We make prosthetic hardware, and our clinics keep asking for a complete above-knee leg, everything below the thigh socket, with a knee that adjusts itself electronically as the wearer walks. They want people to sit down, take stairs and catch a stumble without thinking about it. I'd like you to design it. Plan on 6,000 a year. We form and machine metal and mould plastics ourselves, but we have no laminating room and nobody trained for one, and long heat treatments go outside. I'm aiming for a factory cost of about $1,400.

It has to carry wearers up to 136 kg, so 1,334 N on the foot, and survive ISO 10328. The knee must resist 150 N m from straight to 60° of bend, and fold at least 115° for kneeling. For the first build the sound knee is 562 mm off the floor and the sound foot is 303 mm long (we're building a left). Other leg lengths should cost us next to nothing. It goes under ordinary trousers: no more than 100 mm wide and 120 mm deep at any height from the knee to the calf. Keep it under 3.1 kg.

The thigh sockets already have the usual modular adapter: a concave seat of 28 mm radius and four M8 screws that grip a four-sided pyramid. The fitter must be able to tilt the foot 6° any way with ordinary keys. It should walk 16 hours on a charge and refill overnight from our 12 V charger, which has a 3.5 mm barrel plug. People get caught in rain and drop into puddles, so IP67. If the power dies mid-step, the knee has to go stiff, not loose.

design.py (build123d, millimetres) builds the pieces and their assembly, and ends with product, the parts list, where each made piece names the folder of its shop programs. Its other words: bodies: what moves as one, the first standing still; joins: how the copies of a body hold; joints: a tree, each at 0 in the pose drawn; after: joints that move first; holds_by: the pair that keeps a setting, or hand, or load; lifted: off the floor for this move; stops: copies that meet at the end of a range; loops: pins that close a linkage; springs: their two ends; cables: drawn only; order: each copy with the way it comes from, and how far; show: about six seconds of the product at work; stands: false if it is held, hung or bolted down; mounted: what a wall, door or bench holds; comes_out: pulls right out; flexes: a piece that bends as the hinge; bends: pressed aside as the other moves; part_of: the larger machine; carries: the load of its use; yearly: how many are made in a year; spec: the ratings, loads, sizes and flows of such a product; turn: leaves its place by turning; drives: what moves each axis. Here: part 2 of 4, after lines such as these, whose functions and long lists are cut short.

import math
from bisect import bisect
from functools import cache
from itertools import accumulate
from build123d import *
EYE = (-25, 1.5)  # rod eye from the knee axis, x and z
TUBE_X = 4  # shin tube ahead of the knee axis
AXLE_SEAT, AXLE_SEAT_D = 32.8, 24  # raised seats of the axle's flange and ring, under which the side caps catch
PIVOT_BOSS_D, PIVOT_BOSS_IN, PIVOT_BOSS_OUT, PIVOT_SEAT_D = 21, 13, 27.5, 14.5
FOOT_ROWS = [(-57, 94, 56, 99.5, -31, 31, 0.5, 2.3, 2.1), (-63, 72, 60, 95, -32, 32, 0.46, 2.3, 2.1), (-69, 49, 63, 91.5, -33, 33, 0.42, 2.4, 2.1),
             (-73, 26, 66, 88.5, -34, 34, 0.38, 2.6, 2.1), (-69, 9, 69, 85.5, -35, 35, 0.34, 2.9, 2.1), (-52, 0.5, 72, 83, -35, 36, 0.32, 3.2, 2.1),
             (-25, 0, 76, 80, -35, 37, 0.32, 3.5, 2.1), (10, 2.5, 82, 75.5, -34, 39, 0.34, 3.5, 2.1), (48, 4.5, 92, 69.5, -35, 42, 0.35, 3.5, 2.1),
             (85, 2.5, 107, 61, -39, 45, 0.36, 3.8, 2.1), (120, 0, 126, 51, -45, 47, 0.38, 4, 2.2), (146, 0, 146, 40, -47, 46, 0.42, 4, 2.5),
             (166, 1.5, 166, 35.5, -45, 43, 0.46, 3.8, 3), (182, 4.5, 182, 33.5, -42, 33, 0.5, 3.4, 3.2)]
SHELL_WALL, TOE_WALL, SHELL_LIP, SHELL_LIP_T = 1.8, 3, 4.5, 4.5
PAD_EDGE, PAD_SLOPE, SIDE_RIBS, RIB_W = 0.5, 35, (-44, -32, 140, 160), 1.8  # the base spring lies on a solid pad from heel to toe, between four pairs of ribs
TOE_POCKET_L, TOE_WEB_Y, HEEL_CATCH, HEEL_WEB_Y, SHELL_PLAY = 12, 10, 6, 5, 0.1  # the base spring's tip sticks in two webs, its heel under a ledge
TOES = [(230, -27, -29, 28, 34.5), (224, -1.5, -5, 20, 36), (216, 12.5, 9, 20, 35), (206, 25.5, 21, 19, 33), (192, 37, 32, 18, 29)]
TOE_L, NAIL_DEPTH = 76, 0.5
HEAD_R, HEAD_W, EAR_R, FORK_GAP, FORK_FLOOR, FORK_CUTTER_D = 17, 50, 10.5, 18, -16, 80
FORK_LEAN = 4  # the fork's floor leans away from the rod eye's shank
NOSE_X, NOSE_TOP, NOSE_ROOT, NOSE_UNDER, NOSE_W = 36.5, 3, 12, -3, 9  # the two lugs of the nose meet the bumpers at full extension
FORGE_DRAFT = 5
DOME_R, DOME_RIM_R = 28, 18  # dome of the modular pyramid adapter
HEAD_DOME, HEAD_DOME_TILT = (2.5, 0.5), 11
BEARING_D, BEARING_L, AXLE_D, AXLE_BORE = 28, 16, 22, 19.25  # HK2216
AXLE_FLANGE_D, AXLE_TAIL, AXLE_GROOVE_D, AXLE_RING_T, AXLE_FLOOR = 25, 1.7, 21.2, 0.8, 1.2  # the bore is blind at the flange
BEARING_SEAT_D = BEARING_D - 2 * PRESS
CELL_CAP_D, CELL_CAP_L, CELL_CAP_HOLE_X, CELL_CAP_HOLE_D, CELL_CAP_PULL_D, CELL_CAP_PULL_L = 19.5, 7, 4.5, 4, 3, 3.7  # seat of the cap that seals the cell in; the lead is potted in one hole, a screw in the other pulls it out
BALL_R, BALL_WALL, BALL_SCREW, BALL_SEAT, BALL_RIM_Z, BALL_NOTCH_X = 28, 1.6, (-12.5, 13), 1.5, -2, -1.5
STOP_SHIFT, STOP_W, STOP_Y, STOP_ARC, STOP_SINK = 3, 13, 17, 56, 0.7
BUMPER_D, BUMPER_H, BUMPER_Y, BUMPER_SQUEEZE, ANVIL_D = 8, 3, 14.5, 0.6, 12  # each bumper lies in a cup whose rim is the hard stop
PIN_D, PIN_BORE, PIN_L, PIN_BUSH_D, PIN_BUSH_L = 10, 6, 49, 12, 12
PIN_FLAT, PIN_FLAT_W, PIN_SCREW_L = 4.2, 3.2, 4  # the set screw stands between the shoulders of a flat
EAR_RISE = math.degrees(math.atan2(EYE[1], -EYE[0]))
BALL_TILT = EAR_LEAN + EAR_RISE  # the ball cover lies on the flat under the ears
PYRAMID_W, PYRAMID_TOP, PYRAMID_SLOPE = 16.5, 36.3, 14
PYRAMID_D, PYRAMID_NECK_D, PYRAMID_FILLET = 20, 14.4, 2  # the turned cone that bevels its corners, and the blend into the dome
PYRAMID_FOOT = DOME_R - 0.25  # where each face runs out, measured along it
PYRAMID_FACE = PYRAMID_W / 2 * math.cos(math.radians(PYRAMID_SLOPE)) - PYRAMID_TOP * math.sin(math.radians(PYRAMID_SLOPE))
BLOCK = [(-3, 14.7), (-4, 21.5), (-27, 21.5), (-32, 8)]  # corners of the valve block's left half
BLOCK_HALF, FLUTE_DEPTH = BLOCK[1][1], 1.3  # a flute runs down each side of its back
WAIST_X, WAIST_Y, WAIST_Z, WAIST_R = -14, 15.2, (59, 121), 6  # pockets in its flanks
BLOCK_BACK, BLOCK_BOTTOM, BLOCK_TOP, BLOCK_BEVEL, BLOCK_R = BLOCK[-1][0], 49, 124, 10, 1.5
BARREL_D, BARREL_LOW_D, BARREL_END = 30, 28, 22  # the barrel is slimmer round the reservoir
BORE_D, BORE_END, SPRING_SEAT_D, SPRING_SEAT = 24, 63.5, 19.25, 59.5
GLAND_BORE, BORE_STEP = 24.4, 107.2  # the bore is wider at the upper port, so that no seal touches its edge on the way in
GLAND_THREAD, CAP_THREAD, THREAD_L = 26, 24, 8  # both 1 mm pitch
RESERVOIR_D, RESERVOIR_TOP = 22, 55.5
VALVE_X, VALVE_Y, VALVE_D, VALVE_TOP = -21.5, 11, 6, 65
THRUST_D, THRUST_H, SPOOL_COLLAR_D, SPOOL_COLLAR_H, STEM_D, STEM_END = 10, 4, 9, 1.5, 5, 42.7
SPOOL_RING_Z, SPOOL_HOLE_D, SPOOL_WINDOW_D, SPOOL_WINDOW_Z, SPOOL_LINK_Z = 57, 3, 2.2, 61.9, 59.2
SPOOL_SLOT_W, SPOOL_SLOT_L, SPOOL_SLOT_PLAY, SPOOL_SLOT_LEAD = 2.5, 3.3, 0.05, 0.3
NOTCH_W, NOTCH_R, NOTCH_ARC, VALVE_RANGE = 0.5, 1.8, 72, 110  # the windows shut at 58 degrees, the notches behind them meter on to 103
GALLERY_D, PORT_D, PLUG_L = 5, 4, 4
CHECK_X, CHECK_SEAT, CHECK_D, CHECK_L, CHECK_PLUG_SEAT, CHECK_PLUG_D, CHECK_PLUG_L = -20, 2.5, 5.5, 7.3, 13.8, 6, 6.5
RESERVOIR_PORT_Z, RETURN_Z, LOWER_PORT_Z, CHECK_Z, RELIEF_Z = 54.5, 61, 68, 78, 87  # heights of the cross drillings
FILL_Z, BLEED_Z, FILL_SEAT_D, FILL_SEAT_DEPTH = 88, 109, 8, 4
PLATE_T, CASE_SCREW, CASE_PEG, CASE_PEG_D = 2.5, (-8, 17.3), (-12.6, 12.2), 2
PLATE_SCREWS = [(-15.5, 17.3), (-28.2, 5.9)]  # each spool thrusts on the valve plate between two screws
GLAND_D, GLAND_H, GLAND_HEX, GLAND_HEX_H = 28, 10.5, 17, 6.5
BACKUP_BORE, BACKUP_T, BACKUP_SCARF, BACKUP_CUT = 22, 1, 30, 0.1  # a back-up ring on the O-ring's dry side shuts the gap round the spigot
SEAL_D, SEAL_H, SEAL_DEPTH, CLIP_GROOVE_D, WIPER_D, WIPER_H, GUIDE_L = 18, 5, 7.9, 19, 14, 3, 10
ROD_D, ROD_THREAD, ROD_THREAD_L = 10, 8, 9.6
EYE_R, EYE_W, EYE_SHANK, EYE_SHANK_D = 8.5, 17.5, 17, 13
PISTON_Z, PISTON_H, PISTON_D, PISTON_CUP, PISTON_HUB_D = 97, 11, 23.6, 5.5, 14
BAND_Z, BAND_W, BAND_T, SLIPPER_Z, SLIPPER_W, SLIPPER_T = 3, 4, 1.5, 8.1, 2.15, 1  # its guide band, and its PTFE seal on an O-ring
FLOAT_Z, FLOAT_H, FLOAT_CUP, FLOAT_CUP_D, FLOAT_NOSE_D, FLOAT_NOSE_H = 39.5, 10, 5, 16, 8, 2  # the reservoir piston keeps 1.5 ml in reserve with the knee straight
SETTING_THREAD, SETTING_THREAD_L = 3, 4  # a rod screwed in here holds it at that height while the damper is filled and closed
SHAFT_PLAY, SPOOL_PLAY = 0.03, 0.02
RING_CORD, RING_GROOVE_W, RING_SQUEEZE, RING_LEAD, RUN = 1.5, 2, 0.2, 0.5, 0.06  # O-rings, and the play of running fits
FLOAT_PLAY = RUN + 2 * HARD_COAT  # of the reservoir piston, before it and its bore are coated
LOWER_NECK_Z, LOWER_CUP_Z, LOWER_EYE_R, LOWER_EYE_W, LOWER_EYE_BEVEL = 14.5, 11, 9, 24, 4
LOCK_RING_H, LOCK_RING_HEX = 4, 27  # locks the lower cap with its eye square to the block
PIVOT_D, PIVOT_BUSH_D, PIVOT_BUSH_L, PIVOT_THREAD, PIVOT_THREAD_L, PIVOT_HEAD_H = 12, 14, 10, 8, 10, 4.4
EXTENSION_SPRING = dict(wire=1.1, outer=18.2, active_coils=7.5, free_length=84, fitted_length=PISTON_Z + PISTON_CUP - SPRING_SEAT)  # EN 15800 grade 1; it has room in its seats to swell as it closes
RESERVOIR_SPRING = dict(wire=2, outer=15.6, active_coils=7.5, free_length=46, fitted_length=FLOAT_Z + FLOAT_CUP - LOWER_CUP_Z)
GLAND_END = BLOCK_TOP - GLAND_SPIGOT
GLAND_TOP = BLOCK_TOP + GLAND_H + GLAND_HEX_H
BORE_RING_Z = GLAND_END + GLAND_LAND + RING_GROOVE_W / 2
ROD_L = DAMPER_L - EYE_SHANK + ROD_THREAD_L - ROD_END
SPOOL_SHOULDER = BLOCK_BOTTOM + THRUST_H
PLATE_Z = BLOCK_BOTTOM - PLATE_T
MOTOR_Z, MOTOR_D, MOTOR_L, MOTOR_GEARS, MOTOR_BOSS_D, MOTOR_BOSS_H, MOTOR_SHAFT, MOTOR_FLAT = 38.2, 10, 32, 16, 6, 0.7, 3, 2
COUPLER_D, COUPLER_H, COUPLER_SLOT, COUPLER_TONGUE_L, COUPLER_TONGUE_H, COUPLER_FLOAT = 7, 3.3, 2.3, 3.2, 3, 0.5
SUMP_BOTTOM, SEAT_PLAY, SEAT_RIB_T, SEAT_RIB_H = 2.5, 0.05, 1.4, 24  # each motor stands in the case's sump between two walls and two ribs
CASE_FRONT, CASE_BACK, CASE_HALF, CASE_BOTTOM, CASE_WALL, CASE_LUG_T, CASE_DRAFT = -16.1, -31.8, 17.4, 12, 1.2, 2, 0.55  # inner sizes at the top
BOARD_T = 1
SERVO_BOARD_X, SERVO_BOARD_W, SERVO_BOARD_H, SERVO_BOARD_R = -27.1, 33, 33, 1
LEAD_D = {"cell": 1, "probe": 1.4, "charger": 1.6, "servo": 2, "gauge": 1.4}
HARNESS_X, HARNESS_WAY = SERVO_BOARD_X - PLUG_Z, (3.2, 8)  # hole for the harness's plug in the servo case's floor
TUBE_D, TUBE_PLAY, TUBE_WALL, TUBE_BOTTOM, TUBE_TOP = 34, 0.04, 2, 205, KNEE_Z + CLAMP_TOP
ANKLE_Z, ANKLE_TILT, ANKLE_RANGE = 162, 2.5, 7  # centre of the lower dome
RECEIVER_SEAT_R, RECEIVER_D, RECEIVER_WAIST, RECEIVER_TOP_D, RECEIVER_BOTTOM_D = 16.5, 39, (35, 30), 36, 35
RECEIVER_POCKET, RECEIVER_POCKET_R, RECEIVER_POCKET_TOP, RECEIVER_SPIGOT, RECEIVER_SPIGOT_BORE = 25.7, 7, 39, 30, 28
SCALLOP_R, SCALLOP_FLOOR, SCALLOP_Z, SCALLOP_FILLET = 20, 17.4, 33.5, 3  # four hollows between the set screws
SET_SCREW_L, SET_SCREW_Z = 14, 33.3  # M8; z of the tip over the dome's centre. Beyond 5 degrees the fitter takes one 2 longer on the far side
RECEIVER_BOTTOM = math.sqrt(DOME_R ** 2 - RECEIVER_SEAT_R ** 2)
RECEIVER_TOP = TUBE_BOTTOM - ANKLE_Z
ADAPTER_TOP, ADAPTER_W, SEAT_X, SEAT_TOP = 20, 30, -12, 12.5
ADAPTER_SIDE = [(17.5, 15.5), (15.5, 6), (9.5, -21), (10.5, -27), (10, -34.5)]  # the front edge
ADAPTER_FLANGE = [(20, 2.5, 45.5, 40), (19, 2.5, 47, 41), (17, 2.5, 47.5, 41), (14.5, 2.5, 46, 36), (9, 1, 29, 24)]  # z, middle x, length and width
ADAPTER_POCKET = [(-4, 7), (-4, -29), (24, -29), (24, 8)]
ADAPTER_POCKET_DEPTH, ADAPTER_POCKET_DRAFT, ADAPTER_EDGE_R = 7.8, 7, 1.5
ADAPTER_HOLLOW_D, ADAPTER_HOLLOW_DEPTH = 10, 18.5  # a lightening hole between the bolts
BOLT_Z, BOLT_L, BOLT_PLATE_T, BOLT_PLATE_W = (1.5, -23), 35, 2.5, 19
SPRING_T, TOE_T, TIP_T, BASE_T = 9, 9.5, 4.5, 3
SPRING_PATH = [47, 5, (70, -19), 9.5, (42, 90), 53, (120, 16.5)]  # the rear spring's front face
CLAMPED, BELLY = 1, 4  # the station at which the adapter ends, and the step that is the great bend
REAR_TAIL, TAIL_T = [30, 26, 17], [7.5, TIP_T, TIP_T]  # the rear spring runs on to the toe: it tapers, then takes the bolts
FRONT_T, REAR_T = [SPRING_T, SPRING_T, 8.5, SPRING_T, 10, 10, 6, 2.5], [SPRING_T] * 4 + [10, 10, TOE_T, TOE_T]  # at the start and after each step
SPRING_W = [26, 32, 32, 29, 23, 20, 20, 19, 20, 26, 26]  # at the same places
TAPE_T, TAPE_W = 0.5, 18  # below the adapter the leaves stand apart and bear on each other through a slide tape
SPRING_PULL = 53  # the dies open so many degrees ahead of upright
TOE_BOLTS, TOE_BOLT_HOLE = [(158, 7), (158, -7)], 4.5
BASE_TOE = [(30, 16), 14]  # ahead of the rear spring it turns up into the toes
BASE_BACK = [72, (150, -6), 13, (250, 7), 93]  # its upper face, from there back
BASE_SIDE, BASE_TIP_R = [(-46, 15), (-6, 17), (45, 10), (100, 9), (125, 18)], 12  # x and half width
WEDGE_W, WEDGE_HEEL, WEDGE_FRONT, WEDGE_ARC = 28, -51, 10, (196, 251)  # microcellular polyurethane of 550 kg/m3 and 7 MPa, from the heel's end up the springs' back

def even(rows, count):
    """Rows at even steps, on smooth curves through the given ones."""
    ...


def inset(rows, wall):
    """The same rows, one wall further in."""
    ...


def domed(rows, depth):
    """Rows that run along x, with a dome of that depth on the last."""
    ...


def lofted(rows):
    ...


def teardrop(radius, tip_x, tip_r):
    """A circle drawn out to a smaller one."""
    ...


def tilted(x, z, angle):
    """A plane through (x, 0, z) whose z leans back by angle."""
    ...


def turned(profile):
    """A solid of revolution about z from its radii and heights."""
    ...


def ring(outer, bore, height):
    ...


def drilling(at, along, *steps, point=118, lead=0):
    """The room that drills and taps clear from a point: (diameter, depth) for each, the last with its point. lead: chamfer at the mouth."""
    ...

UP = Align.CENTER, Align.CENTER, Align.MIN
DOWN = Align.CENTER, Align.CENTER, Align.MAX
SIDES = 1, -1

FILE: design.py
# ======== Knee head

def on_dome(x, stock=0):
    """The point of the dome's outline at that radius."""
    return x, math.sqrt((DOME_R + stock) ** 2 - x * x)


def pyramid_cone(stock=0):
    """The pyramid as turned, or with stock as forged: corners from its axis round to the dome."""
    r, top = PYRAMID_D / 2 + stock, PYRAMID_TOP + 2 * stock
    if stock:
        return [(0, top), (r, top), on_dome(r + 3.5, stock)]
    return [(0, top), (r - 0.5, top), (r, top - 0.5), on_dome(PYRAMID_NECK_D / 2)]


def dome(rim_r, floor, stock=0):
    """The dome with the cone of its pyramid, about its centre; it ends in a flat at that height."""
    *_, neck = cone = pyramid_cone(stock)
    rim = on_dome(rim_r - stock / 2, stock)
    with BuildPart() as part:
        with BuildSketch(Plane.XZ) as section:
            with BuildLine():
                RadiusArc(neck, rim, DOME_R + stock)
                Polyline(*dict.fromkeys([rim, (rim_r, floor), (0, floor), *cone]))
            make_face()
            fillet(section.vertices().sort_by_distance(neck)[0], PYRAMID_FILLET)
        revolve(axis=Axis.Z)
    return part.part


def pyramid_flanks():
    """What is cut from the cone to leave the four faces, each with its blend."""
    with BuildPart() as flanks:
        with BuildSketch(*(Plane(Rot(Z=90 * k) * Rot(Y=PYRAMID_SLOPE) * Plane.XZ.location) for k in range(4))), Locations((PYRAMID_FACE, PYRAMID_FOOT)):
            RectangleRounded(PYRAMID_W, PYRAMID_W, PYRAMID_FILLET, align=Align.MIN)
        extrude(amount=PYRAMID_W, both=True)
    return flanks.part


def head_side():
    """Barrel and ears, seen from the side."""
    with BuildSketch() as side:
        add(teardrop(HEAD_R, math.hypot(*EYE), EAR_R), rotation=180 - EAR_RISE)
    return side.sketch


def head_blank(stock=0):
    """The head as forged; stock is left on the flanks, the dome and the pyramid."""
    top, rim_z = tilted(*HEAD_DOME, HEAD_DOME_TILT), on_dome(DOME_RIM_R)[1]
    with BuildPart() as head:
        with BuildSketch(Plane.XZ):
            add(head_side())
        extrude(amount=HEAD_W / 2 + 3 * stock, both=True)
        if stock:
            with BuildPart(mode=Mode.INTERSECT):
                with BuildSketch(Plane.XY.offset(EYE[1])):
                    Rectangle(100, HEAD_W + 2 * (stock + 1.6))
                extrude(amount=22, both=True, taper=FORGE_DRAFT)
        with BuildPart():
            with BuildSketch(Plane.XY.offset(EYE[1])), Locations((NOSE_X, 0)), GridLocations(0, 2 * BUMPER_Y, 1, 2):
                RectangleRounded(NOSE_X - 6, NOSE_W, 2.5, align=(Align.MAX, Align.CENTER))
            extrude(amount=NOSE_ROOT, both=True, taper=FORGE_DRAFT)
            with BuildSketch(Plane.XZ.offset(-HEAD_W / 2)):
                Polygon((0, NOSE_UNDER), (NOSE_X + 1, NOSE_UNDER), (NOSE_X + 1, NOSE_TOP), (0, NOSE_ROOT), align=None)
            extrude(amount=HEAD_W, mode=Mode.INTERSECT)
        rim = top.offset(rim_z)
        with BuildSketch(rim):  # the dome's skirt runs down to the dies' parting
            Circle(DOME_RIM_R)
        with BuildSketch(Plane.XY.offset(EYE[1])), Locations((rim.origin.X, 0)):
            Circle(DOME_RIM_R + (rim.origin.Z - EYE[1]) * math.tan(math.radians(FORGE_DRAFT)))
        loft()
        add(top * dome(DOME_RIM_R, rim_z, stock))
    return head.part


def ball_screws():
    """Where the ball cover's screws enter the head, and their direction."""
    under = tilted(0, 0, -BALL_TILT)
    return [(under.from_local_coords((BALL_SCREW[0], side * BALL_SCREW[1], -HEAD_R)), under.z_dir) for side in SIDES]


def make_knee_head():
    with BuildPart() as head:
        add(head_blank())
        add(tilted(*HEAD_DOME, HEAD_DOME_TILT) * pyramid_flanks(), mode=Mode.SUBTRACT)
        with BuildSketch(Plane.XZ), Locations(Pos(FORK_FLOOR - FORK_CUTTER_D / 2, EYE[1]) * Rot(Z=FORK_LEAN) * Pos(Y=-20)):
            SlotCenterToCenter(40, FORK_CUTTER_D, rotation=90)
        extrude(amount=FORK_GAP / 2, both=True, mode=Mode.SUBTRACT)
        holes = [drilling(at, along, (3, 5.5), (2.5, 6.5)) for at, along in ball_screws()]
        for side in SIDES:
            holes.append(drilling((0, side * HEAD_W / 2, 0), (0, -side, 0), (BEARING_SEAT_D, HEAD_W / 2 + 1), point=180, lead=0.5))
            holes.append(drilling((EYE[0], side * HEAD_W / 2, EYE[1]), (0, -side, 0), (PIN_BUSH_D, HEAD_W / 2), lead=0.5))
            holes.append(drilling((EYE[0] - EAR_R, side * STOP_Y, EYE[1]), (1, 0, 0), (3, 7)))
        for hole in holes:
            add(hole, mode=Mode.SUBTRACT)
    return head.part


def ball_rim(reach):
    """All that lies over the ball cover's rim, which follows the barrel and the flat under the ears."""
    with BuildPart() as part:
        with BuildSketch(Plane.XZ):
            Circle(HEAD_R)
            Polygon((0, -HEAD_R), (0, BALL_RIM_Z), (reach, BALL_RIM_Z), (reach, reach), (-reach, reach), (-reach, -HEAD_R), align=None)
        extrude(amount=reach, both=True)
    return part.part


def make_ball_cover():
    """Drawn with its screws upright."""
    with BuildPart() as cover:
        Sphere(BALL_R, rotation=(90, 0, 0))
        with BuildPart(mode=Mode.SUBTRACT):
            Sphere(BALL_R - BALL_WALL, rotation=(90, 0, 0))
            with Locations(*((BALL_SCREW[0], side * BALL_SCREW[1], -HEAD_R + 1) for side in SIDES)):
                Cone(5, 4.4, 12, align=DOWN, mode=Mode.SUBTRACT)
        add(ball_rim(2 * BALL_R), mode=Mode.SUBTRACT)
        with BuildSketch(Plane.XY.offset(-BALL_R)):  # way for the piston rod
            with Locations((BALL_NOTCH_X, 0)):
                SlotOverall(36, ROD_D + 4.5, align=(Align.MAX, Align.CENTER))
        extrude(amount=BALL_R, mode=Mode.SUBTRACT)
        with Locations(*((BALL_SCREW[0], side * BALL_SCREW[1], -HEAD_R - BALL_SEAT) for side in SIDES)):
            Cone(3.3, 3, 8, align=DOWN, mode=Mode.SUBTRACT)
            Cylinder(1.7, 8, mode=Mode.SUBTRACT)
    return cover.part


def make_flexion_stop():
    """A crescent on the ear; drawn about the rod pin, with its screw upright."""
    with BuildPart() as stop:
        with BuildSketch(Plane.XZ.offset(-STOP_W / 2)):
            with Locations((0, STOP_SHIFT)):
                Circle(EAR_R)
            Circle(EAR_R, mode=Mode.SUBTRACT)
            Rectangle(2 * (EAR_R - 0.6), 40, align=(Align.CENTER, Align.MIN), mode=Mode.INTERSECT)
            with Locations((0, EAR_R * math.cos(math.radians(STOP_ARC + 6)))):
                Rectangle(40, 20, align=(Align.CENTER, Align.MIN), mode=Mode.INTERSECT)
        extrude(amount=STOP_W)
        with Locations((0, 0, EAR_R + STOP_SHIFT - STOP_SINK)):
            CounterSinkHole(1.7, 3.4, counter_sink_angle=90)
    return stop.part


def axle_outside(stock=0):
    """From the groove beyond the left cheek to the flange on the right one."""
    r, end, groove = AXLE_D / 2 + stock, 2 * AXLE_SEAT + AXLE_TAIL, 2 * AXLE_SEAT
    return [(r - 0.3, end), (r, end - 0.3), (r, groove + AXLE_RING_T + 0.1), (AXLE_GROOVE_D / 2, groove + AXLE_RING_T + 0.1), (AXLE_GROOVE_D / 2, groove), (r, groove),
            (r, 1.1), (AXLE_D / 2 - 0.2, 1.1), (AXLE_D / 2 - 0.2, 0), (AXLE_FLANGE_D / 2, 0), (AXLE_FLANGE_D / 2, -AXLE_TAIL)]


def axle_inside():
    """From the mouth, which leads the cap's O-ring in, down to the floor."""
    end, floor = 2 * AXLE_SEAT + AXLE_TAIL, AXLE_FLOOR - AXLE_TAIL
    return [(CELL_CAP_D / 2 + 0.4, end), (CELL_CAP_D / 2, end - 1.2), (CELL_CAP_D / 2, end - CELL_CAP_L), (AXLE_BORE / 2, end - CELL_CAP_L - 0.3), (AXLE_BORE / 2, floor)]


def make_knee_axle():
    with BuildPart() as axle:
        add(turned([*axle_outside(), (0, -AXLE_TAIL), (0, AXLE_FLOOR - AXLE_TAIL), *axle_inside()[::-1]]))
    return axle.part


def cell_cap_outside():
    land = (CELL_CAP_D - RUN) / 2
    return [(land - 0.4, CELL_CAP_L), (land, CELL_CAP_L - 0.4), *ring_groove(CELL_CAP_D, CELL_CAP_L / 2), (land, 0.4), (land - 0.4, 0)]


def make_cell_cap():
    with BuildPart() as cap:
        add(turned([(0, CELL_CAP_L), *cell_cap_outside(), (0, 0)]))
        add(drilling((CELL_CAP_HOLE_X, 0, CELL_CAP_L), (0, 0, -1), (CELL_CAP_HOLE_D, CELL_CAP_L + 1)), mode=Mode.SUBTRACT)
        add(drilling((-CELL_CAP_HOLE_X, 0, CELL_CAP_L), (0, 0, -1), (CELL_CAP_PULL_D, CELL_CAP_PULL_L), (2.5, CELL_CAP_PULL_L + 1)), mode=Mode.SUBTRACT)
    return cap.part


def make_rod_pin():
    with BuildPart() as pin:
        Cylinder((PIN_D - SHAFT_PLAY) / 2, PIN_L)
        chamfer(pin.edges().filter_by(GeomType.CIRCLE), 0.5)
        Hole(PIN_BORE / 2)
        with Locations((-PIN_FLAT, 0, 0)):
            Box(PIN_D, PIN_D, PIN_FLAT_W, align=(Align.MAX, Align.CENTER, Align.CENTER), mode=Mode.SUBTRACT)
    return pin.part


def make_pivot_axle():
    with BuildPart() as axle:
        Cylinder((PIVOT_D - SHAFT_PLAY) / 2, 2 * PIVOT_BOSS_OUT)
        chamfer(axle.edges().filter_by(GeomType.CIRCLE), 0.5)
        for side in SIDES:
            add(drilling((0, 0, side * PIVOT_BOSS_OUT), (0, 0, -side), (PIVOT_THREAD, PIVOT_THREAD_L + 2), (6.8, PIVOT_BOSS_OUT + 1), lead=0.2), mode=Mode.SUBTRACT)
    return axle.part


# ======== Damper

def block_section():
    """The extruded section of the damper body."""
    with BuildSketch() as section:
        with BuildLine():
            ThreePointArc(BLOCK[0], (BARREL_D / 2, 0), (BLOCK[0][0], -BLOCK[0][1]))
            for side in SIDES:
                *flank, back = [(x, side * y) for x, y in BLOCK]
                Polyline(*flank)
                SagittaArc(flank[-1], back, side * FLUTE_DEPTH)
            Line(BLOCK[-1], back)
        make_face()
        fillet([v for v in section.vertices() if v.X < 0], BLOCK_R)
    return section.sketch


def cross_drillings():
    """The oil ways across the block: mouth, direction, depth, and how far in the plug that shuts it begins."""
    radial, reach = Vector(-VALVE_X, VALVE_Y).normalized(), -BLOCK_BACK
    return [(Vector(BLOCK_BACK, 0, RESERVOIR_PORT_Z), Vector(1, 0, 0), reach - RESERVOIR_D / 2 + 1, 0.3),  # return gallery to reservoir
            (Vector(VALVE_X, BLOCK_HALF, RETURN_Z), Vector(0, -1, 0), BLOCK_HALF + VALVE_Y + VALVE_D / 2 + 2, 1.5),  # through both valves, which so have a port on either side
            (Vector(0, 0, LOWER_PORT_Z) - radial * reach, radial, reach - BORE_D / 2 + 1, 1),  # flexion gallery to the room under the piston
            (Vector(VALVE_X, BLOCK_HALF, BLEED_Z), Vector(0, -1, 0), BLOCK_HALF, 1.5)]  # extension gallery to the room over the piston


# Stepped holes join the return gallery to a valve's gallery: plug, insert on its shoulder, oil way. Two take check valves, the third the relief valve
CHECK_HOLES = [(1, CHECK_Z), (-1, CHECK_Z), (-1, RELIEF_Z)]
CHECK_STEPS = [(CHECK_PLUG_D, BLOCK_HALF - CHECK_PLUG_SEAT), (CHECK_D, BLOCK_HALF - CHECK_SEAT), (PORT_D, BLOCK_HALF)]
# Cones that lead the O-rings into the gland's seat and the reservoir: height, the way in, and the diameter at the mouth
RING_LEADS = [(BLOCK_TOP - THREAD_L, -1, GLAND_THREAD - 1), (BARREL_END + THREAD_L + 1.5, 1, CAP_THREAD - 1)]
GALLERY_TOPS = {1: BLEED_Z + 1, 0: FILL_Z - 1.5, -1: RELIEF_Z + 1.5}  # extension on the left, return in the middle, flexion on the right
SPOOL_ROOM = THRUST_H + SPOOL_COLLAR_H + 0.3

def make_damper_body():
    up, down = (0, 0, 1), (0, 0, -1)
    with BuildPart() as body:
        with BuildSketch(Plane.XY.offset(BLOCK_BOTTOM)):
            add(block_section())
        extrude(amount=BLOCK_TOP - BLOCK_BOTTOM)
        with BuildSketch(Plane.XZ):
            Polygon((BLOCK_BACK - 1, BLOCK_TOP - BLOCK_BEVEL - 1), (BLOCK_BACK + BLOCK_BEVEL + 1, BLOCK_TOP + 1), (BLOCK_BACK - 1, BLOCK_TOP + 1), align=None)
        extrude(amount=30, both=True, mode=Mode.SUBTRACT)
        with BuildSketch(Plane.YZ.offset(WAIST_X)), Locations(*((side * (WAIST_Y + 2 * WAIST_R), sum(WAIST_Z) / 2) for side in SIDES)):
            RectangleRounded(4 * WAIST_R, WAIST_Z[1] - WAIST_Z[0], WAIST_R)
        extrude(amount=BARREL_D, mode=Mode.SUBTRACT)
        with Locations((0, 0, BARREL_END)):
            Cylinder(BARREL_LOW_D / 2, BLOCK_BOTTOM - BARREL_END, align=UP)
        holes = [drilling((0, 0, BLOCK_TOP), down, (GLAND_THREAD, THREAD_L), (BORE_D, BLOCK_TOP - BORE_END), (SPRING_SEAT_D, BLOCK_TOP - SPRING_SEAT), point=180, lead=0.3),
                 drilling((0, 0, BLOCK_TOP), down, (GLAND_BORE, BLOCK_TOP - BORE_STEP), point=60),
                 drilling((0, 0, BARREL_END), up, (CAP_THREAD, THREAD_L + 1.5), (RESERVOIR_D, RESERVOIR_TOP - BARREL_END), point=180, lead=0.3),
                 drilling((VALVE_X, 0, BLOCK_BOTTOM), up, (PORT_D, GALLERY_TOPS[0] - BLOCK_BOTTOM)),
                 drilling((BLOCK_BACK, 0, FILL_Z), (1, 0, 0), (FILL_SEAT_D, FILL_SEAT_DEPTH), (4, VALVE_X - BLOCK_BACK)),
                 drilling((BLOCK_BACK, 0, BLEED_Z), (1, 0, 0), (FILL_SEAT_D, FILL_SEAT_DEPTH), (4, VALVE_X - BLOCK_BACK), (3.3, -BLOCK_BACK - BORE_D / 2 + 1)),
                 *(drilling(at, along, (PORT_D, depth)) for at, along, depth, _ in cross_drillings()),
                 *(drilling((0, 0, z - way), (0, 0, way), (d, 1), point=60) for z, way, d in RING_LEADS),
                 *(drilling((CHECK_X, side * BLOCK_HALF, z), (0, -side, 0), step) for side, z in CHECK_HOLES for step in CHECK_STEPS)]
        for side in SIDES:
            holes.append(drilling((VALVE_X, side * VALVE_Y, BLOCK_BOTTOM), up, (VALVE_D + 2 * RING_LEAD, SPOOL_ROOM), point=60))
            holes.append(drilling((VALVE_X, side * VALVE_Y, BLOCK_BOTTOM), up, (THRUST_D + 0.1, SPOOL_ROOM), (VALVE_D, VALVE_TOP + 0.5 - BLOCK_BOTTOM), (GALLERY_D, GALLERY_TOPS[side] - BLOCK_BOTTOM)))
            holes += [drilling((x, side * y, BLOCK_BOTTOM), up, (3, 6.5), (2.5, 8)) for x, y in (*PLATE_SCREWS, CASE_SCREW)]
        for hole in holes:
            add(hole, mode=Mode.SUBTRACT)
    return body.part


def ring_groove(bore, z, cord=RING_CORD, width=RING_GROOVE_W, play=RUN):
    """Corners, from the top down, of the groove for an O-ring that seals in that bore."""
    root, land = bore / 2 - cord * (1 - RING_SQUEEZE), (bore - play) / 2
    return [(land, z + width / 2), (root, z + width / 2), (root, z - width / 2), (land, z - width / 2)]


def gland_outside():
    thread, land, neck = GLAND_THREAD / 2, (GLAND_BORE - RUN) / 2, BLOCK_TOP + GLAND_H
    return [(9, GLAND_TOP), (10, GLAND_TOP - 0.6), (10, neck), (GLAND_D / 2 - 1, neck), (GLAND_D / 2, neck - 1), (GLAND_D / 2, BLOCK_TOP),
            (thread - 0.75, BLOCK_TOP), (thread - 0.75, BLOCK_TOP - 2), (thread, BLOCK_TOP - 2), (thread, BLOCK_TOP - 5.7), (land, BLOCK_TOP - 6.5),
            *ring_groove(GLAND_BORE, BORE_RING_Z + BACKUP_T / 2, width=RING_GROOVE_W + BACKUP_T), (land, GLAND_END + 0.5), (land - 0.5, GLAND_END)]


def gland_inside():
    seal, guide = GLAND_END + SEAL_DEPTH, GLAND_TOP - WIPER_H - GUIDE_L
    return [(SEAL_D / 2 + 0.4, GLAND_END), (SEAL_D / 2, GLAND_END + 0.4), (SEAL_D / 2, GLAND_END + 1.4), (CLIP_GROOVE_D / 2, GLAND_END + 1.4), (CLIP_GROOVE_D / 2, GLAND_END + 2.5),
            (SEAL_D / 2, GLAND_END + 2.5), (SEAL_D / 2, seal), (ROD_D / 2 + 0.15, seal), (ROD_D / 2 + 0.15, guide), (PIN_BUSH_D / 2, guide),
            (PIN_BUSH_D / 2, GLAND_TOP - WIPER_H), (WIPER_D / 2, GLAND_TOP - WIPER_H), (WIPER_D / 2, GLAND_TOP)]


def make_gland():
    with BuildPart() as gland:
        add(turned(gland_outside() + gland_inside()))
        with BuildSketch(Plane.XY.offset(GLAND_TOP)):
            Circle(GLAND_D / 2)
            RegularPolygon(GLAND_HEX / 2, 6, major_radius=False, rotation=30, mode=Mode.SUBTRACT)
        extrude(amount=-GLAND_HEX_H, mode=Mode.SUBTRACT)
    return gland.part


def rod_end():
    """One threaded end of the piston rod, from its tip."""
    r = ROD_THREAD / 2
    return [(0, 0), (r - 0.7, 0), (r, 0.7), (r, ROD_THREAD_L - 1.6), (r - 0.7, ROD_THREAD_L - 1.6), (r - 0.7, ROD_THREAD_L), (ROD_D / 2 - 0.4, ROD_THREAD_L), ((ROD_D - SHAFT_PLAY) / 2, ROD_THREAD_L + 1)]


def make_piston_rod():
    with BuildPart() as rod:
        add(turned(rod_end() + [(r, ROD_L - z) for r, z in rod_end()[::-1]]))
    return rod.part


def piston_outside():
    land, top, band = PISTON_D / 2, PISTON_CUP + ROD_THREAD_L, BORE_D / 2 - BAND_T
    return [(PISTON_HUB_D / 2 - 0.4, top), (PISTON_HUB_D / 2, top - 0.4), (PISTON_HUB_D / 2, PISTON_H), (land - 0.4, PISTON_H), (land, PISTON_H - 0.4),
            *ring_groove(BORE_D - 2 * SLIPPER_T, SLIPPER_Z, RING_CORD, SLIPPER_W, BORE_D - 2 * SLIPPER_T - PISTON_D),
            (land, BAND_Z + BAND_W / 2), (band, BAND_Z + BAND_W / 2), (band, BAND_Z - BAND_W / 2), (land, BAND_Z - BAND_W / 2), (land, 0.4), (land - 0.4, 0)]


def make_piston():
    with BuildPart() as piston:
        add(turned(piston_outside() + [(SPRING_SEAT_D / 2, 0), (SPRING_SEAT_D / 2, PISTON_CUP), (ROD_THREAD / 2, PISTON_CUP), (ROD_THREAD / 2, PISTON_CUP + ROD_THREAD_L)]))
    return piston.part


def reservoir_piston_outside():
    land, top = (RESERVOIR_D - FLOAT_PLAY) / 2, FLOAT_H + FLOAT_NOSE_H
    return [(0, top), (FLOAT_NOSE_D / 2, top), (FLOAT_NOSE_D / 2, FLOAT_H), (land - 0.4, FLOAT_H), (land, FLOAT_H - 0.4), *ring_groove(RESERVOIR_D, FLOAT_H - 3.5, play=FLOAT_PLAY), (land, 0.4), (land - 0.4, 0)]


def make_reservoir_piston():
    with BuildPart() as piston:
        add(turned(reservoir_piston_outside() + [(FLOAT_CUP_D / 2, 0), (FLOAT_CUP_D / 2, FLOAT_CUP), (0, FLOAT_CUP)]))
        add(drilling((0, 0, FLOAT_CUP), (0, 0, 1), (SETTING_THREAD, SETTING_THREAD_L), (2.5, SETTING_THREAD_L + 1), point=140), mode=Mode.SUBTRACT)
    return piston.part


def lower_cap_outside():
    thread, top, r = CAP_THREAD / 2, BARREL_END + THREAD_L, BARREL_D / 2 - 0.3
    return [(thread - 0.8, top), (thread, top - 0.8), (thread, LOWER_NECK_Z + 2), (thread - 0.75, LOWER_NECK_Z + 2), (thread - 0.75, LOWER_NECK_Z), (r, LOWER_NECK_Z), (r, -LOWER_EYE_R)]


def make_lower_cap():
    top, neck = BARREL_END + THREAD_L, LOWER_NECK_Z
    with BuildPart() as cap:
        add(turned(lower_cap_outside() + [(0, -LOWER_EYE_R), (0, LOWER_CUP_Z), (FLOAT_CUP_D / 2, LOWER_CUP_Z), (FLOAT_CUP_D / 2, top)]))
        with BuildSketch(Plane.XY.offset(neck)):
            Circle(BARREL_D)
            Rectangle(2 * LOWER_EYE_R, LOWER_EYE_W, mode=Mode.SUBTRACT)
        extrude(amount=-neck - LOWER_EYE_R, mode=Mode.SUBTRACT)
        with BuildSketch(Plane.XZ):
            Polygon((LOWER_EYE_R - LOWER_EYE_BEVEL, -LOWER_EYE_R), (LOWER_EYE_R, -LOWER_EYE_R), (LOWER_EYE_R, LOWER_EYE_BEVEL - LOWER_EYE_R), align=None)
            mirror(about=Plane.YZ)
        extrude(amount=LOWER_EYE_W, both=True, mode=Mode.SUBTRACT)
        for side in SIDES:
            add(drilling((0, side * LOWER_EYE_W / 2, 0), (0, -side, 0), (PIVOT_BUSH_D, LOWER_EYE_W / 2 + 1), point=180, lead=0.4), mode=Mode.SUBTRACT)
    return cap.part


def lock_ring_outline():
    with BuildSketch() as nut:
        RegularPolygon(LOCK_RING_HEX / 2, 6, major_radius=False, rotation=30)
        Circle(BARREL_D / 2 - 0.3, mode=Mode.INTERSECT)
    return nut.sketch


def make_lock_ring():
    with BuildPart() as nut:
        extrude(lock_ring_outline(), amount=LOCK_RING_H)
        Hole(CAP_THREAD / 2)
    return nut.part


def eye_blank():
    with BuildPart() as eye:
        Cylinder(EYE_R, EYE_W, rotation=(90, 0, 0))
        with BuildSketch(Plane.XY.offset(-2)):
            RectangleRounded(2 * EYE_R - 1, EYE_W - 0.6, 3)
        with BuildSketch(Plane.XY.offset(-EYE_SHANK)):
            RectangleRounded(EYE_SHANK_D, EYE_SHANK_D, 5.5)
        loft()
    return eye.part


def make_rod_eye():
    with BuildPart() as eye:
        add(eye_blank())
        for side in SIDES:
            add(drilling((0, side * EYE_W / 2, 0), (0, -side, 0), (PIN_D, EYE_W / 2 + 1), point=180, lead=0.4), mode=Mode.SUBTRACT)
        add(drilling((0, 0, -EYE_SHANK), (0, 0, 1), (ROD_THREAD, EYE_SHANK - 2), point=180), mode=Mode.SUBTRACT)
        add(drilling((-EYE_R, 0, 0), (1, 0, 0), (3, EYE_R - 2), point=180), mode=Mode.SUBTRACT)
    return eye.part


def spool_outside(stock=0):
    r, collar = (VALVE_D - SPOOL_PLAY) / 2 + stock, SPOOL_SHOULDER + SPOOL_COLLAR_H
    return [(r - 0.4, VALVE_TOP), (r, VALVE_TOP - 0.4), *(corner for z in (SPOOL_LINK_Z, SPOOL_RING_Z) for corner in ring_groove(VALVE_D, z, 1, 1.3, SPOOL_PLAY - 2 * stock)),
            (r, collar + 0.8), (VALVE_D / 2 - 0.3, collar + 0.8), (VALVE_D / 2 - 0.3, collar),
            (SPOOL_COLLAR_D / 2, collar), (SPOOL_COLLAR_D / 2, SPOOL_SHOULDER), (STEM_D / 2 - 0.05, SPOOL_SHOULDER), (STEM_D / 2 - 0.05, STEM_END + 0.3), (STEM_D / 2 - 0.35, STEM_END)]


def make_valve_spool():
    """Oil comes down its bore and leaves by two opposite windows into two opposite ports, which the upper groove joins, so that no pressure pushes it sideways.
    Behind each window a notch runs out into the land and meters the oil in stance. The fork below takes the coupler's tongue."""
    slot = (SPOOL_SLOT_W + SPOOL_SLOT_PLAY) / 2
    with BuildPart() as spool:
        add(turned([(0, VALVE_TOP), *spool_outside(), (0, STEM_END)]))
        add(drilling((0, 0, VALVE_TOP), (0, 0, -1), (SPOOL_HOLE_D, VALVE_TOP - SPOOL_WINDOW_Z + SPOOL_WINDOW_D / 2 + 0.2)), mode=Mode.SUBTRACT)
        add(drilling((VALVE_D / 2, 0, SPOOL_WINDOW_Z), (-1, 0, 0), (SPOOL_WINDOW_D, VALVE_D + 1)), mode=Mode.SUBTRACT)
        with BuildSketch(Plane.XY.offset(SPOOL_WINDOW_Z)), PolarLocations(VALVE_D / 2 - NOTCH_R, 2, -NOTCH_ARC):
            Rectangle(VALVE_D / 2, VALVE_D / 2, align=Align.MIN)
            Circle(NOTCH_R, mode=Mode.SUBTRACT)
        extrude(amount=NOTCH_W / 2, both=True, mode=Mode.SUBTRACT)
        with BuildSketch(Plane.YZ), Locations((0, STEM_END)):
            half = [(slot + SPOOL_SLOT_LEAD, 0), (slot, SPOOL_SLOT_LEAD), (slot, SPOOL_SLOT_L)]
            Polygon(*half, *((-y, z) for y, z in half[::-1]), align=None)
        extrude(amount=STEM_D, both=True, mode=Mode.SUBTRACT)
    return spool.part


def make_coupler():
    """An Oldham disc: its tongue slides along the spool's fork and its slot across the motor's two flats, so that it takes half a millimetre of offset any way."""
    with BuildPart() as coupler:
        with BuildSketch():
            Circle(COUPLER_D / 2)
        extrude(amount=COUPLER_H, taper=1)
        with Locations((0, 0, COUPLER_H)):
            Box(COUPLER_TONGUE_L, SPOOL_SLOT_W, COUPLER_TONGUE_H, align=UP)
        chamfer(coupler.faces().sort_by(Axis.Z)[-1].edges(), SPOOL_SLOT_LEAD)
        with BuildSketch():
            Rectangle(MOTOR_FLAT + SPOOL_SLOT_PLAY, MOTOR_SHAFT + 2 * COUPLER_FLOAT)
        extrude(amount=COUPLER_SLOT, mode=Mode.SUBTRACT)
        chamfer(coupler.faces().sort_by(Axis.Z)[0].inner_wires()[0].edges(), SPOOL_SLOT_LEAD)
    return coupler.part


def plate_holes():
    return [(x, side * y, d) for x, y, d in ((VALVE_X, VALVE_Y, STEM_D + 0.6), *((*screw, 3.4) for screw in (*PLATE_SCREWS, CASE_SCREW)), (*CASE_PEG, CASE_PEG_D + 0.1)) for side in SIDES]


def plate_outline():
    """Covers the servo case and reaches round the barrel."""
    front, back, half = CASE_SCREW[0] + 4, CASE_BACK - CASE_WALL, BLOCK_HALF
    with BuildSketch() as plate:
        Polygon((front, half), (VALVE_X, half), (back, CASE_HALF + CASE_WALL), (back, -CASE_HALF - CASE_WALL), (VALVE_X, -half), (front, -half), align=None)
        Circle(BARREL_D / 2, mode=Mode.SUBTRACT)
        fillet(plate.vertices().filter_by(lambda v: abs(v.X - VALVE_X) > 1 and abs(v.Y) > 1), 2)
    return plate.sketch


def make_valve_plate():
    with BuildPart() as plate:
        with BuildSketch():
            add(plate_outline())
            for x, y, d in plate_holes():
                with Locations((x, y)):
                    Circle(d / 2, mode=Mode.SUBTRACT)
        extrude(amount=PLATE_T)
        with Locations(Plane.XY.rotated((180, 0, 0))), Locations(*((x, side * y) for x, y in PLATE_SCREWS for side in SIDES)):
            CounterSinkHole(1.7, 3.4, counter_sink_angle=90)
    return plate.part


def case_body(wall):
    """The servo case with its sump, so much further out than its hollow."""
    lean = (PLATE_Z - SUMP_BOTTOM - CASE_WALL) * math.tan(math.radians(CASE_DRAFT))
    with BuildPart() as body:
        for back, bottom in ((CASE_BACK, CASE_BOTTOM), (VALVE_X - MOTOR_D / 2 - SEAT_PLAY - lean, SUMP_BOTTOM)):
            with BuildSketch(Plane.XY.offset(PLATE_Z)), Locations(((CASE_FRONT + back) / 2, 0)):
                RectangleRounded(CASE_FRONT - back + 2 * wall, 2 * (CASE_HALF + wall), 0.8 + wall)
            extrude(amount=bottom + CASE_WALL - wall - PLATE_Z, taper=CASE_DRAFT)
    return body.part


def make_servo_case():
    floor, sump, seat = CASE_BOTTOM + CASE_WALL, SUMP_BOTTOM + CASE_WALL, MOTOR_D / 2 + SEAT_PLAY
    with BuildPart() as case:
        add(case_body(CASE_WALL))
        with BuildSketch(Plane.XY.offset(PLATE_Z)):
            add(plate_outline())
        extrude(amount=-CASE_LUG_T)
        add(case_body(0), mode=Mode.SUBTRACT)
        with BuildSketch(Plane.XY.offset(sump)):  # ribs that centre the motors; the inner ones also back the board
            with Locations((SERVO_BOARD_X, 0)), GridLocations(0, 2 * (VALVE_Y - seat) - SEAT_RIB_T, 1, 2):
                Rectangle(CASE_FRONT - SERVO_BOARD_X + 0.4, SEAT_RIB_T, align=(Align.MIN, Align.CENTER))
            with Locations((VALVE_X, 0)), GridLocations(0, 2 * (VALVE_Y + seat + 1), 1, 2):
                Rectangle(SEAT_RIB_T, 2)
        extrude(amount=SEAT_RIB_H, taper=CASE_DRAFT)
        with BuildSketch(Plane.XY.offset(floor)):  # and the corner posts behind its ends
            with Locations((SERVO_BOARD_X - BOARD_T - 0.05, 0)), GridLocations(0, 2 * CASE_HALF - 1, 1, 2):
                Rectangle(SERVO_BOARD_X - BOARD_T - CASE_BACK + 0.2, 2.2, align=(Align.MAX, Align.CENTER))
        extrude(amount=20, taper=CASE_DRAFT)
        with BuildSketch(Plane.XY.offset(sump)), Locations(*((VALVE_X, side * VALVE_Y) for side in SIDES)):
            Circle(1)
        extrude(amount=MOTOR_Z - MOTOR_L - sump, taper=CASE_DRAFT)  # the motors stand on these
        with Locations(*((CASE_SCREW[0], side * CASE_SCREW[1], PLATE_Z) for side in SIDES)):
            Cylinder(1.7, 3 * CASE_LUG_T, mode=Mode.SUBTRACT)
        with Locations(*((CASE_PEG[0], side * CASE_PEG[1], PLATE_Z) for side in SIDES)):  # pegs in the valve plate line the motors up with the spools
            add(turned([(0, 0), (CASE_PEG_D / 2, 0), (CASE_PEG_D / 2, PLATE_T - 0.8), (CASE_PEG_D / 2 - 0.4, PLATE_T - 0.2), (0, PLATE_T - 0.2)]))
        with Locations((HARNESS_X, 0, CASE_BOTTOM)):
            Box(*HARNESS_WAY, 3 * CASE_WALL, mode=Mode.SUBTRACT)
    return case.part


def make_harness_potting():
    with BuildPart() as resin:
        Box(*HARNESS_WAY, CASE_WALL, align=UP)
        Hole(LEAD_D["servo"] / 2)
    return resin.part


def make_servo_board():
    with BuildPart() as board:
        with BuildSketch():
            RectangleRounded(SERVO_BOARD_W, SERVO_BOARD_H, SERVO_BOARD_R)
        extrude(amount=BOARD_T)
    return board.part


def coil(wire, outer, fitted_length, **_):
    return ring(outer, outer - 2 * wire, fitted_length)


def make_extension_spring():
    return coil(**EXTENSION_SPRING)


def make_reservoir_spring():
    return coil(**RESERVOIR_SPRING)


# ======== Tube and foot

def make_tube():
    with BuildPart() as tube:
        Cylinder((TUBE_D - TUBE_PLAY) / 2, TUBE_TOP - TUBE_BOTTOM, align=UP)
        chamfer(tube.edges().filter_by(GeomType.CIRCLE), 0.5)
        Hole(TUBE_D / 2 - TUBE_WALL)
    return tube.part


def receiver_outside():
    spigot, top = TUBE_D / 2 - TUBE_WALL - 0.05, RECEIVER_TOP + RECEIVER_SPIGOT
    return [(spigot - 0.6, top), (spigot, top - 0.6), (spigot, RECEIVER_TOP), (RECEIVER_TOP_D / 2 - 0.4, RECEIVER_TOP), (RECEIVER_TOP_D / 2, RECEIVER_TOP - 0.5),
            *((RECEIVER_D / 2, z) for z in RECEIVER_WAIST), (RECEIVER_BOTTOM_D / 2, RECEIVER_BOTTOM)]


def receiver_inside():
    step = RECEIVER_TOP + 3
    return [(RECEIVER_POCKET / 2, RECEIVER_BOTTOM), (RECEIVER_POCKET / 2, step), (RECEIVER_SPIGOT_BORE / 2, step + 3), (RECEIVER_SPIGOT_BORE / 2, RECEIVER_TOP + RECEIVER_SPIGOT)]


def set_screw_planes():
    """For each of the four set screws a plane at its tip, flat on a face of the upright pyramid: front, left, rear, right."""
    reach = PYRAMID_W / 2 - (PYRAMID_TOP - SET_SCREW_Z) * math.tan(math.radians(PYRAMID_SLOPE))
    return [Plane(Rot(Z=90 * k) * Location((reach, 0, SET_SCREW_Z), (0, 90 + PYRAMID_SLOPE, 0))) for k in range(4)]


def make_receiver():
    """The female half of the modular pyramid adapter, about the centre of its seat."""
    with BuildPart() as receiver:
        add(turned(receiver_outside() + receiver_inside()))
        Sphere(DOME_R, mode=Mode.SUBTRACT)
        with BuildSketch(Plane.XY.offset(RECEIVER_POCKET_TOP)):
            RectangleRounded(RECEIVER_POCKET + 0.1, RECEIVER_POCKET + 0.1, RECEIVER_POCKET_R)
        extrude(amount=-RECEIVER_POCKET_TOP, mode=Mode.SUBTRACT)
        with BuildPart(mode=Mode.SUBTRACT) as scallops:
            with Locations((0, 0, SCALLOP_Z)), PolarLocations(SCALLOP_FLOOR + SCALLOP_R, 4, 45):
                Cylinder(SCALLOP_R, RECEIVER_TOP, align=UP)
            fillet(scallops.edges().filter_by(GeomType.CIRCLE).group_by(Axis.Z)[0], SCALLOP_FILLET)
        with Locations(*set_screw_planes()):
            Cylinder(4, 20, align=UP, mode=Mode.SUBTRACT)
    return receiver.part


ADAPTER_RIM_R = math.sqrt(DOME_R ** 2 - ADAPTER_TOP ** 2)


def adapter_blank(stock=0):
    """The adapter as forged, with stock on the pyramid, the dome and the springs' seat."""
    back = SEAT_X - 3
    with BuildPart() as adapter:
        with BuildSketch(Plane.XZ) as side:
            Polygon(*ADAPTER_SIDE, (back, ADAPTER_SIDE[-1][1]), (back, ADAPTER_SIDE[0][1]), align=None)
            fillet(side.vertices().filter_by(lambda v: v.X > 0 and v.Z < 0), 4)
        extrude(amount=ADAPTER_W / 2, both=True, taper=FORGE_DRAFT)
        fillet([edge for face in adapter.faces().filter_by(Plane.XZ) for edge in face.edges() if edge.center().X > back + 2 and edge.center().Z < 0], ADAPTER_EDGE_R)
        for way in SIDES:
            with BuildSketch(Plane.XZ.offset(way * (ADAPTER_W / 2 - ADAPTER_POCKET_DEPTH))) as pocket:
                Polygon(*ADAPTER_POCKET, align=None)
                fillet(pocket.vertices(), 3)
            extrude(amount=way * (ADAPTER_POCKET_DEPTH + 1), taper=-ADAPTER_POCKET_DRAFT, mode=Mode.SUBTRACT)
        for z, x, length, width in [(ADAPTER_TOP + 2.5 * stock, 0, 30, 30)] * bool(stock) + ADAPTER_FLANGE:
            with BuildSketch(Plane.XY.offset(z)), Locations((x, 0)):
                Ellipse(length / 2, width / 2)
        loft(ruled=True)
        add(dome(ADAPTER_RIM_R, ADAPTER_TOP - 0.5, stock))
        if stock:
            for side in SIDES:
                split(bisect_by=Plane(Location((0, 0, PYRAMID_TOP + 2 * stock), (side * FORGE_DRAFT, 0, 0))), keep=Keep.BOTTOM)
    return adapter.part


def make_foot_adapter():
    with BuildPart() as adapter:
        add(adapter_blank())
        with Locations((SEAT_X, 0, SEAT_TOP)):
            Box(20, 60, 60, align=(Align.MAX, Align.CENTER, Align.MAX), mode=Mode.SUBTRACT)
        add(pyramid_flanks(), mode=Mode.SUBTRACT)
        add(drilling((SEAT_X, 0, sum(BOLT_Z) / 2), (1, 0, 0), (ADAPTER_HOLLOW_D, ADAPTER_HOLLOW_DEPTH), point=180), mode=Mode.SUBTRACT)
        for z in BOLT_Z:
            add(drilling((SEAT_X, 0, z), (1, 0, 0), (10, 16.8), (8.5, 19.2), point=180, lead=0.3), mode=Mode.SUBTRACT)
    return adapter.part


def make_bolt_plate():
    pitch = BOLT_Z[0] - BOLT_Z[1]
    with BuildPart() as plate:
        with BuildSketch():
            SlotCenterToCenter(pitch, BOLT_PLATE_W)
            with GridLocations(pitch, 0, 2, 1):
                Circle(5.25, mode=Mode.SUBTRACT)
        extrude(amount=BOLT_PLATE_T)
    return plate.part


def walk(start, heading, path, left=0):
    """The points that a path passes: the start, each straight's end, and each bend's middle and end. left: how far beside it, in one size or one for each station."""
    point, lefts = Vector(start), left if isinstance(left, list) else [left] * (len(path) + 1)
    beside_it = lambda gap: point + Vector(0, gap).rotate(Axis.Z, heading)
    out = [[beside_it(lefts[0])]]
    for step, before, after in zip(path, lefts, lefts[1:]):
        out.append([])
        if isinstance(step, tuple):
            radius, angle = step
            centre = point + Vector(0, math.copysign(radius, angle)).rotate(Axis.Z, heading)
            for gap in ((before + after) / 2, after):
                point, heading = centre + (point - centre).rotate(Axis.Z, angle / 2), heading + angle / 2
                out[-1].append(beside_it(gap))
        else:
            point += Vector(step, 0).rotate(Axis.Z, heading)
            out[-1].append(beside_it(after))
    return out


def band(one, other):
    """All that lies, seen from the side, between two walks."""
    with BuildPart() as part:
        with BuildSketch(Plane.XZ):
            with BuildLine():
                for face in (one, other):
                    for before, step in zip(face, face[1:]):
                        (Line if len(step) == 1 else ThreePointArc)(before[-1], *step)
                for end in (0, -1):
                    Line(one[end][-1], other[end][-1])
            make_face()
        extrude(amount=50, both=True)
    return part.part


def both_sides(plan):
    """An outline from its places and half widths."""
    return [*plan[::-1], *((x, -y) for x, y in plan)]


FOOT = tilted(TUBE_X, ANKLE_Z, ANKLE_TILT)  # the adapter as it is aligned
SPRING_HEADING = ANKLE_TILT - 90
SPRING_START = [tuple(FOOT.from_local_coords((SEAT_X - SPRING_T, 0, SEAT_TOP)))[k] for k in (0, 2)]
SPRING_POINTS = walk(SPRING_START, SPRING_HEADING, SPRING_PATH)
TOE_X, TOE_Z = SPRING_POINTS[-1][-1].X, SPRING_POINTS[-1][-1].Y - TOE_T  # where the springs run level, on the base spring
SPRING_DIE = tilted(0, 0, -SPRING_PULL)
REAR_TIP = TOE_X + sum(REAR_TAIL)
GAPS = [0] * (CLAMPED + 1) + [TAPE_T] * (len(SPRING_PATH) - CLAMPED)  # between the leaves, at each station
# Each leaf: its further straights, and its rear and front face beside the path
FRONT_LEAF = [], GAPS, [gap + t for gap, t in zip(GAPS, FRONT_T)]
REAR_LEAF = REAR_TAIL, [-t for t in REAR_T] + [-TOE_T] * len(REAR_TAIL), [0] * len(REAR_T) + [t - TOE_T for t in TAIL_T]


def leaf_faces(tail, *faces):
    return [walk(SPRING_START, SPRING_HEADING, [*SPRING_PATH, *tail], left) for left in faces]


def leaf_blank(leaf):
    """A main spring as forged: waisted where the moment allows, its edges drafted for the die."""
    stations = [SPRING_DIE.to_local_coords(Vector(step[-1].X, 0, step[-1].Y)) for step in leaf_faces(REAR_TAIL, 0)[0]]
    stations[0], stations[-1] = stations[0].add((stations[0] - stations[1]) * 0.4), stations[-1].add(stations[-1] - stations[-2])
    with BuildPart() as spring:
        for height in (0, 140):
            with BuildSketch(SPRING_DIE.offset(height)):
                Polygon(*both_sides([(at.X, width / 2 + (at.Z - height) * math.tan(math.radians(FORGE_DRAFT))) for at, width in zip(stations, SPRING_W)]), align=None)
        loft(ruled=True)
        add(band(*leaf_faces(*leaf)), mode=Mode.INTERSECT)
    return spring.part


def main_spring(leaf):
    with BuildPart() as spring:
        add(leaf_blank(leaf))
        with Locations(*(FOOT.location * Location((SEAT_X - SPRING_T, 0, z), (0, 90, 0)) for z in BOLT_Z)):
            Cylinder(5.25, 3 * SPRING_T, mode=Mode.SUBTRACT)
    return spring.part


def make_front_spring():
    """It bears on the rear spring's tape, and slides there as the foot bends."""
    return main_spring(FRONT_LEAF)


def make_slide_tape():
    with BuildPart() as tape:
        add(band(*(face[CLAMPED + 1:] for face in leaf_faces([], 0, TAPE_T))))
        Box(1000, TAPE_W, 1000, mode=Mode.INTERSECT)
    return tape.part


def make_rear_spring():
    with BuildPart() as spring:
        add(main_spring(REAR_LEAF))
        with Locations(*((x, y, TOE_Z) for x, y in TOE_BOLTS)):
            Cylinder(TOE_BOLT_HOLE / 2, 3 * TOE_T, mode=Mode.SUBTRACT)
    return spring.part


# The base spring's upper face, from its tip back
BASE_START, BASE_RISE = walk((REAR_TIP, TOE_Z), 0, BASE_TOE)[-1][-1], BASE_TOE[0][1]
BASE_PATH = [BASE_TOE[1], (BASE_TOE[0][0], -BASE_RISE), *BASE_BACK]
BASE_TIP = tilted(BASE_START.X, BASE_START.Y, BASE_RISE)


def base_face(depth=0, longer=0):
    """A walk so far under the base spring's upper face, and so much longer at both ends."""
    start = BASE_TIP.from_local_coords((longer, 0))
    return walk((start.X, start.Z), 180 + BASE_RISE, [BASE_PATH[0] + longer, *BASE_PATH[1:-1], BASE_PATH[-1] + longer], depth)


BASE_HEEL = base_face()[-1][-1]
BASE_PLAN = [(BASE_HEEL.X - 1, 10), *BASE_SIDE, (BASE_START.X + 2, BASE_SIDE[-1][1])]


def under_base(start, end, longer=0):
    """The layer between two depths under the base spring's upper face."""
    return band(base_face(start, longer), base_face(end, longer))


def make_base_spring():
    with BuildPart() as spring:
        with BuildSketch():
            Polygon(*both_sides(BASE_PLAN), align=None)
        extrude(amount=30)
        add(under_base(0, BASE_T), mode=Mode.INTERSECT)
        fillet(spring.edges().filter_by(Axis(BASE_TIP.origin, BASE_TIP.z_dir)).sort_by(Axis.X)[-2:], BASE_TIP_R)
        with Locations(*(Plane((x, y, TOE_Z - BASE_T), z_dir=(0, 0, -1)) for x, y in TOE_BOLTS)):
            CounterSinkHole(TOE_BOLT_HOLE / 2, TOE_BOLT_HOLE, counter_sink_angle=90)
    return spring.part


def make_heel_wedge():
    radius = SPRING_PATH[BELLY][0]
    centre = walk(SPRING_START, SPRING_HEADING, SPRING_PATH, radius)[BELLY][-1]
    (_, a), (b,) = base_face()[-2:]
    on_base = lambda x: a + (b - a) * ((x - a.X) / (b.X - a.X))
    with BuildPart() as wedge:
        for y in (-WEDGE_W / 2, 0, WEDGE_W / 2):
            draft = abs(y) * math.tan(math.radians(2))
            with BuildSketch(Plane.XZ.offset(y)):
                with BuildLine():
                    top = CenterArc(centre, radius + REAR_T[BELLY], WEDGE_ARC[0] + draft, WEDGE_ARC[1] - WEDGE_ARC[0] - 2 * draft)
                    Polyline(top @ 1, on_base(WEDGE_FRONT - draft), on_base(WEDGE_HEEL + draft), on_base(WEDGE_HEEL + 1 + draft) + (0, 14), top @ 0 - (4, 0), top @ 0)
                make_face()
        loft(ruled=True)
    return wedge.part

def toe_body(tip, y, root_y, width, height, wall):
    """One toe: it starts inside the forefoot and ends in a dome."""
    stations = [(TOE_L, 6, height - 7, 0.75), (54, 4.4, height - 1, 0.97), (34, 6.5, height, 1), (0.3 * width, 11.5, height - 4.5, 0.92)]
    rows = []
    for back, under, over, full in stations:
        back, middle = back + wall * (back < TOE_L) / 2, y + (root_y - y) * back / TOE_L
        rows.append((tip - back, under, tip - back, over, middle - width / 2 * full, middle + width / 2 * full, 0.5, 2.5, 2.4))
    return lofted(domed(inset(even(rows, 14), wall), max(0.3 * width - wall, 2)))


def toenail(tip, y, root_y, width, height):
    """The shallow bed of a nail."""
    with BuildPart() as nail:
        with BuildSketch(Plane.XY.offset(height - 11)), Locations((tip - 0.5 * width, y + (root_y - y) * 0.5 * width / TOE_L)):
            RectangleRounded(0.55 * width, 0.5 * width, 0.2 * width)
        extrude(amount=15)
        add(toe_body(tip, y, root_y, width, height, NAIL_DEPTH), mode=Mode.SUBTRACT)
    return nail.part


def foot_body(wall):
    rows = inset(even(FOOT_ROWS, 34), wall)
    if wall:  # the room ends under the rim
        rows[0] = [(a + b) / 2 for a, b in zip(rows[0], rows[1])]
    return lofted(domed(rows, 14 - wall))


@cache
def shell_outside():
    with BuildPart() as shell:
        add(foot_body(0))
        fillet(shell.faces().filter_by(GeomType.PLANE).sort_by(Axis.Z)[-1].edges(), 1.5)
        for toe in TOES:
            add(toe_body(*toe, 0) - toenail(*toe))
    return shell.part


def shell_inside(share):
    """The shell's skin, that share of the wall further in."""
    with BuildPart() as room:
        add(foot_body(share * SHELL_WALL))
        for toe in TOES:
            add(toe_body(*toe, share * TOE_WALL))
    return room.part


def shell_ribs():
    """What carries the base spring and holds it in the shell."""
    heel, plan = BASE_HEEL.X, [*BASE_PLAN[:-1], (240, BASE_PLAN[-1][1])]
    with BuildPart() as ribs:
        with Locations(*((x, 0, 0) for x in SIDE_RIBS)):
            Box(RIB_W, 100, 40)
        add(under_base(0, BASE_T + 12), mode=Mode.INTERSECT)
        with BuildSketch():
            Polygon(*both_sides([(x, half + 2 * SHELL_PLAY) for x, half in plan]), align=None)
        extrude(amount=30, mode=Mode.SUBTRACT)
        with BuildPart():  # the pad widens toward the floor, and runs on into the heel and the toes
            for z in (TOE_Z - BASE_T + 14, TOE_Z - BASE_T - 6):
                flare = PAD_EDGE + (TOE_Z - z) * math.tan(math.radians(PAD_SLOPE)) * (z < TOE_Z)
                with BuildSketch(Plane.XY.offset(z)):
                    Polygon(*both_sides([(x, half + flare) for x, half in [(heel - 20, plan[0][1]), *plan[1:]]]), align=None)
            loft(ruled=True)
            add(under_base(BASE_T, BASE_T + 14, 30), mode=Mode.INTERSECT)
        with BuildSketch(*(Plane(BASE_TIP.location * Plane.XZ.offset(side * TOE_WEB_Y).location) for side in SIDES)):  # the toe pocket; its webs run on to the front, so that the last draws back
            Polygon((8 - TOE_POCKET_L, 40), (-TOE_POCKET_L, 2), (2 - TOE_POCKET_L, SHELL_PLAY), (SHELL_PLAY, SHELL_PLAY), (SHELL_PLAY, -10), (60, -10), (60, 40), align=None)
        extrude(amount=RIB_W / 2, both=True)
        with Locations((heel + HEEL_CATCH, 0, BASE_HEEL.Y + 2 * SHELL_PLAY)):
            Box(25, 24, 3, align=(Align.MAX, Align.CENTER, Align.MIN))
        with Locations((heel - SHELL_PLAY, 0, BASE_HEEL.Y + 1)), GridLocations(0, 2 * HEEL_WEB_Y, 1, 2):
            Box(20, RIB_W, 15, align=(Align.MAX, Align.CENTER, Align.MAX))
    return ribs.part
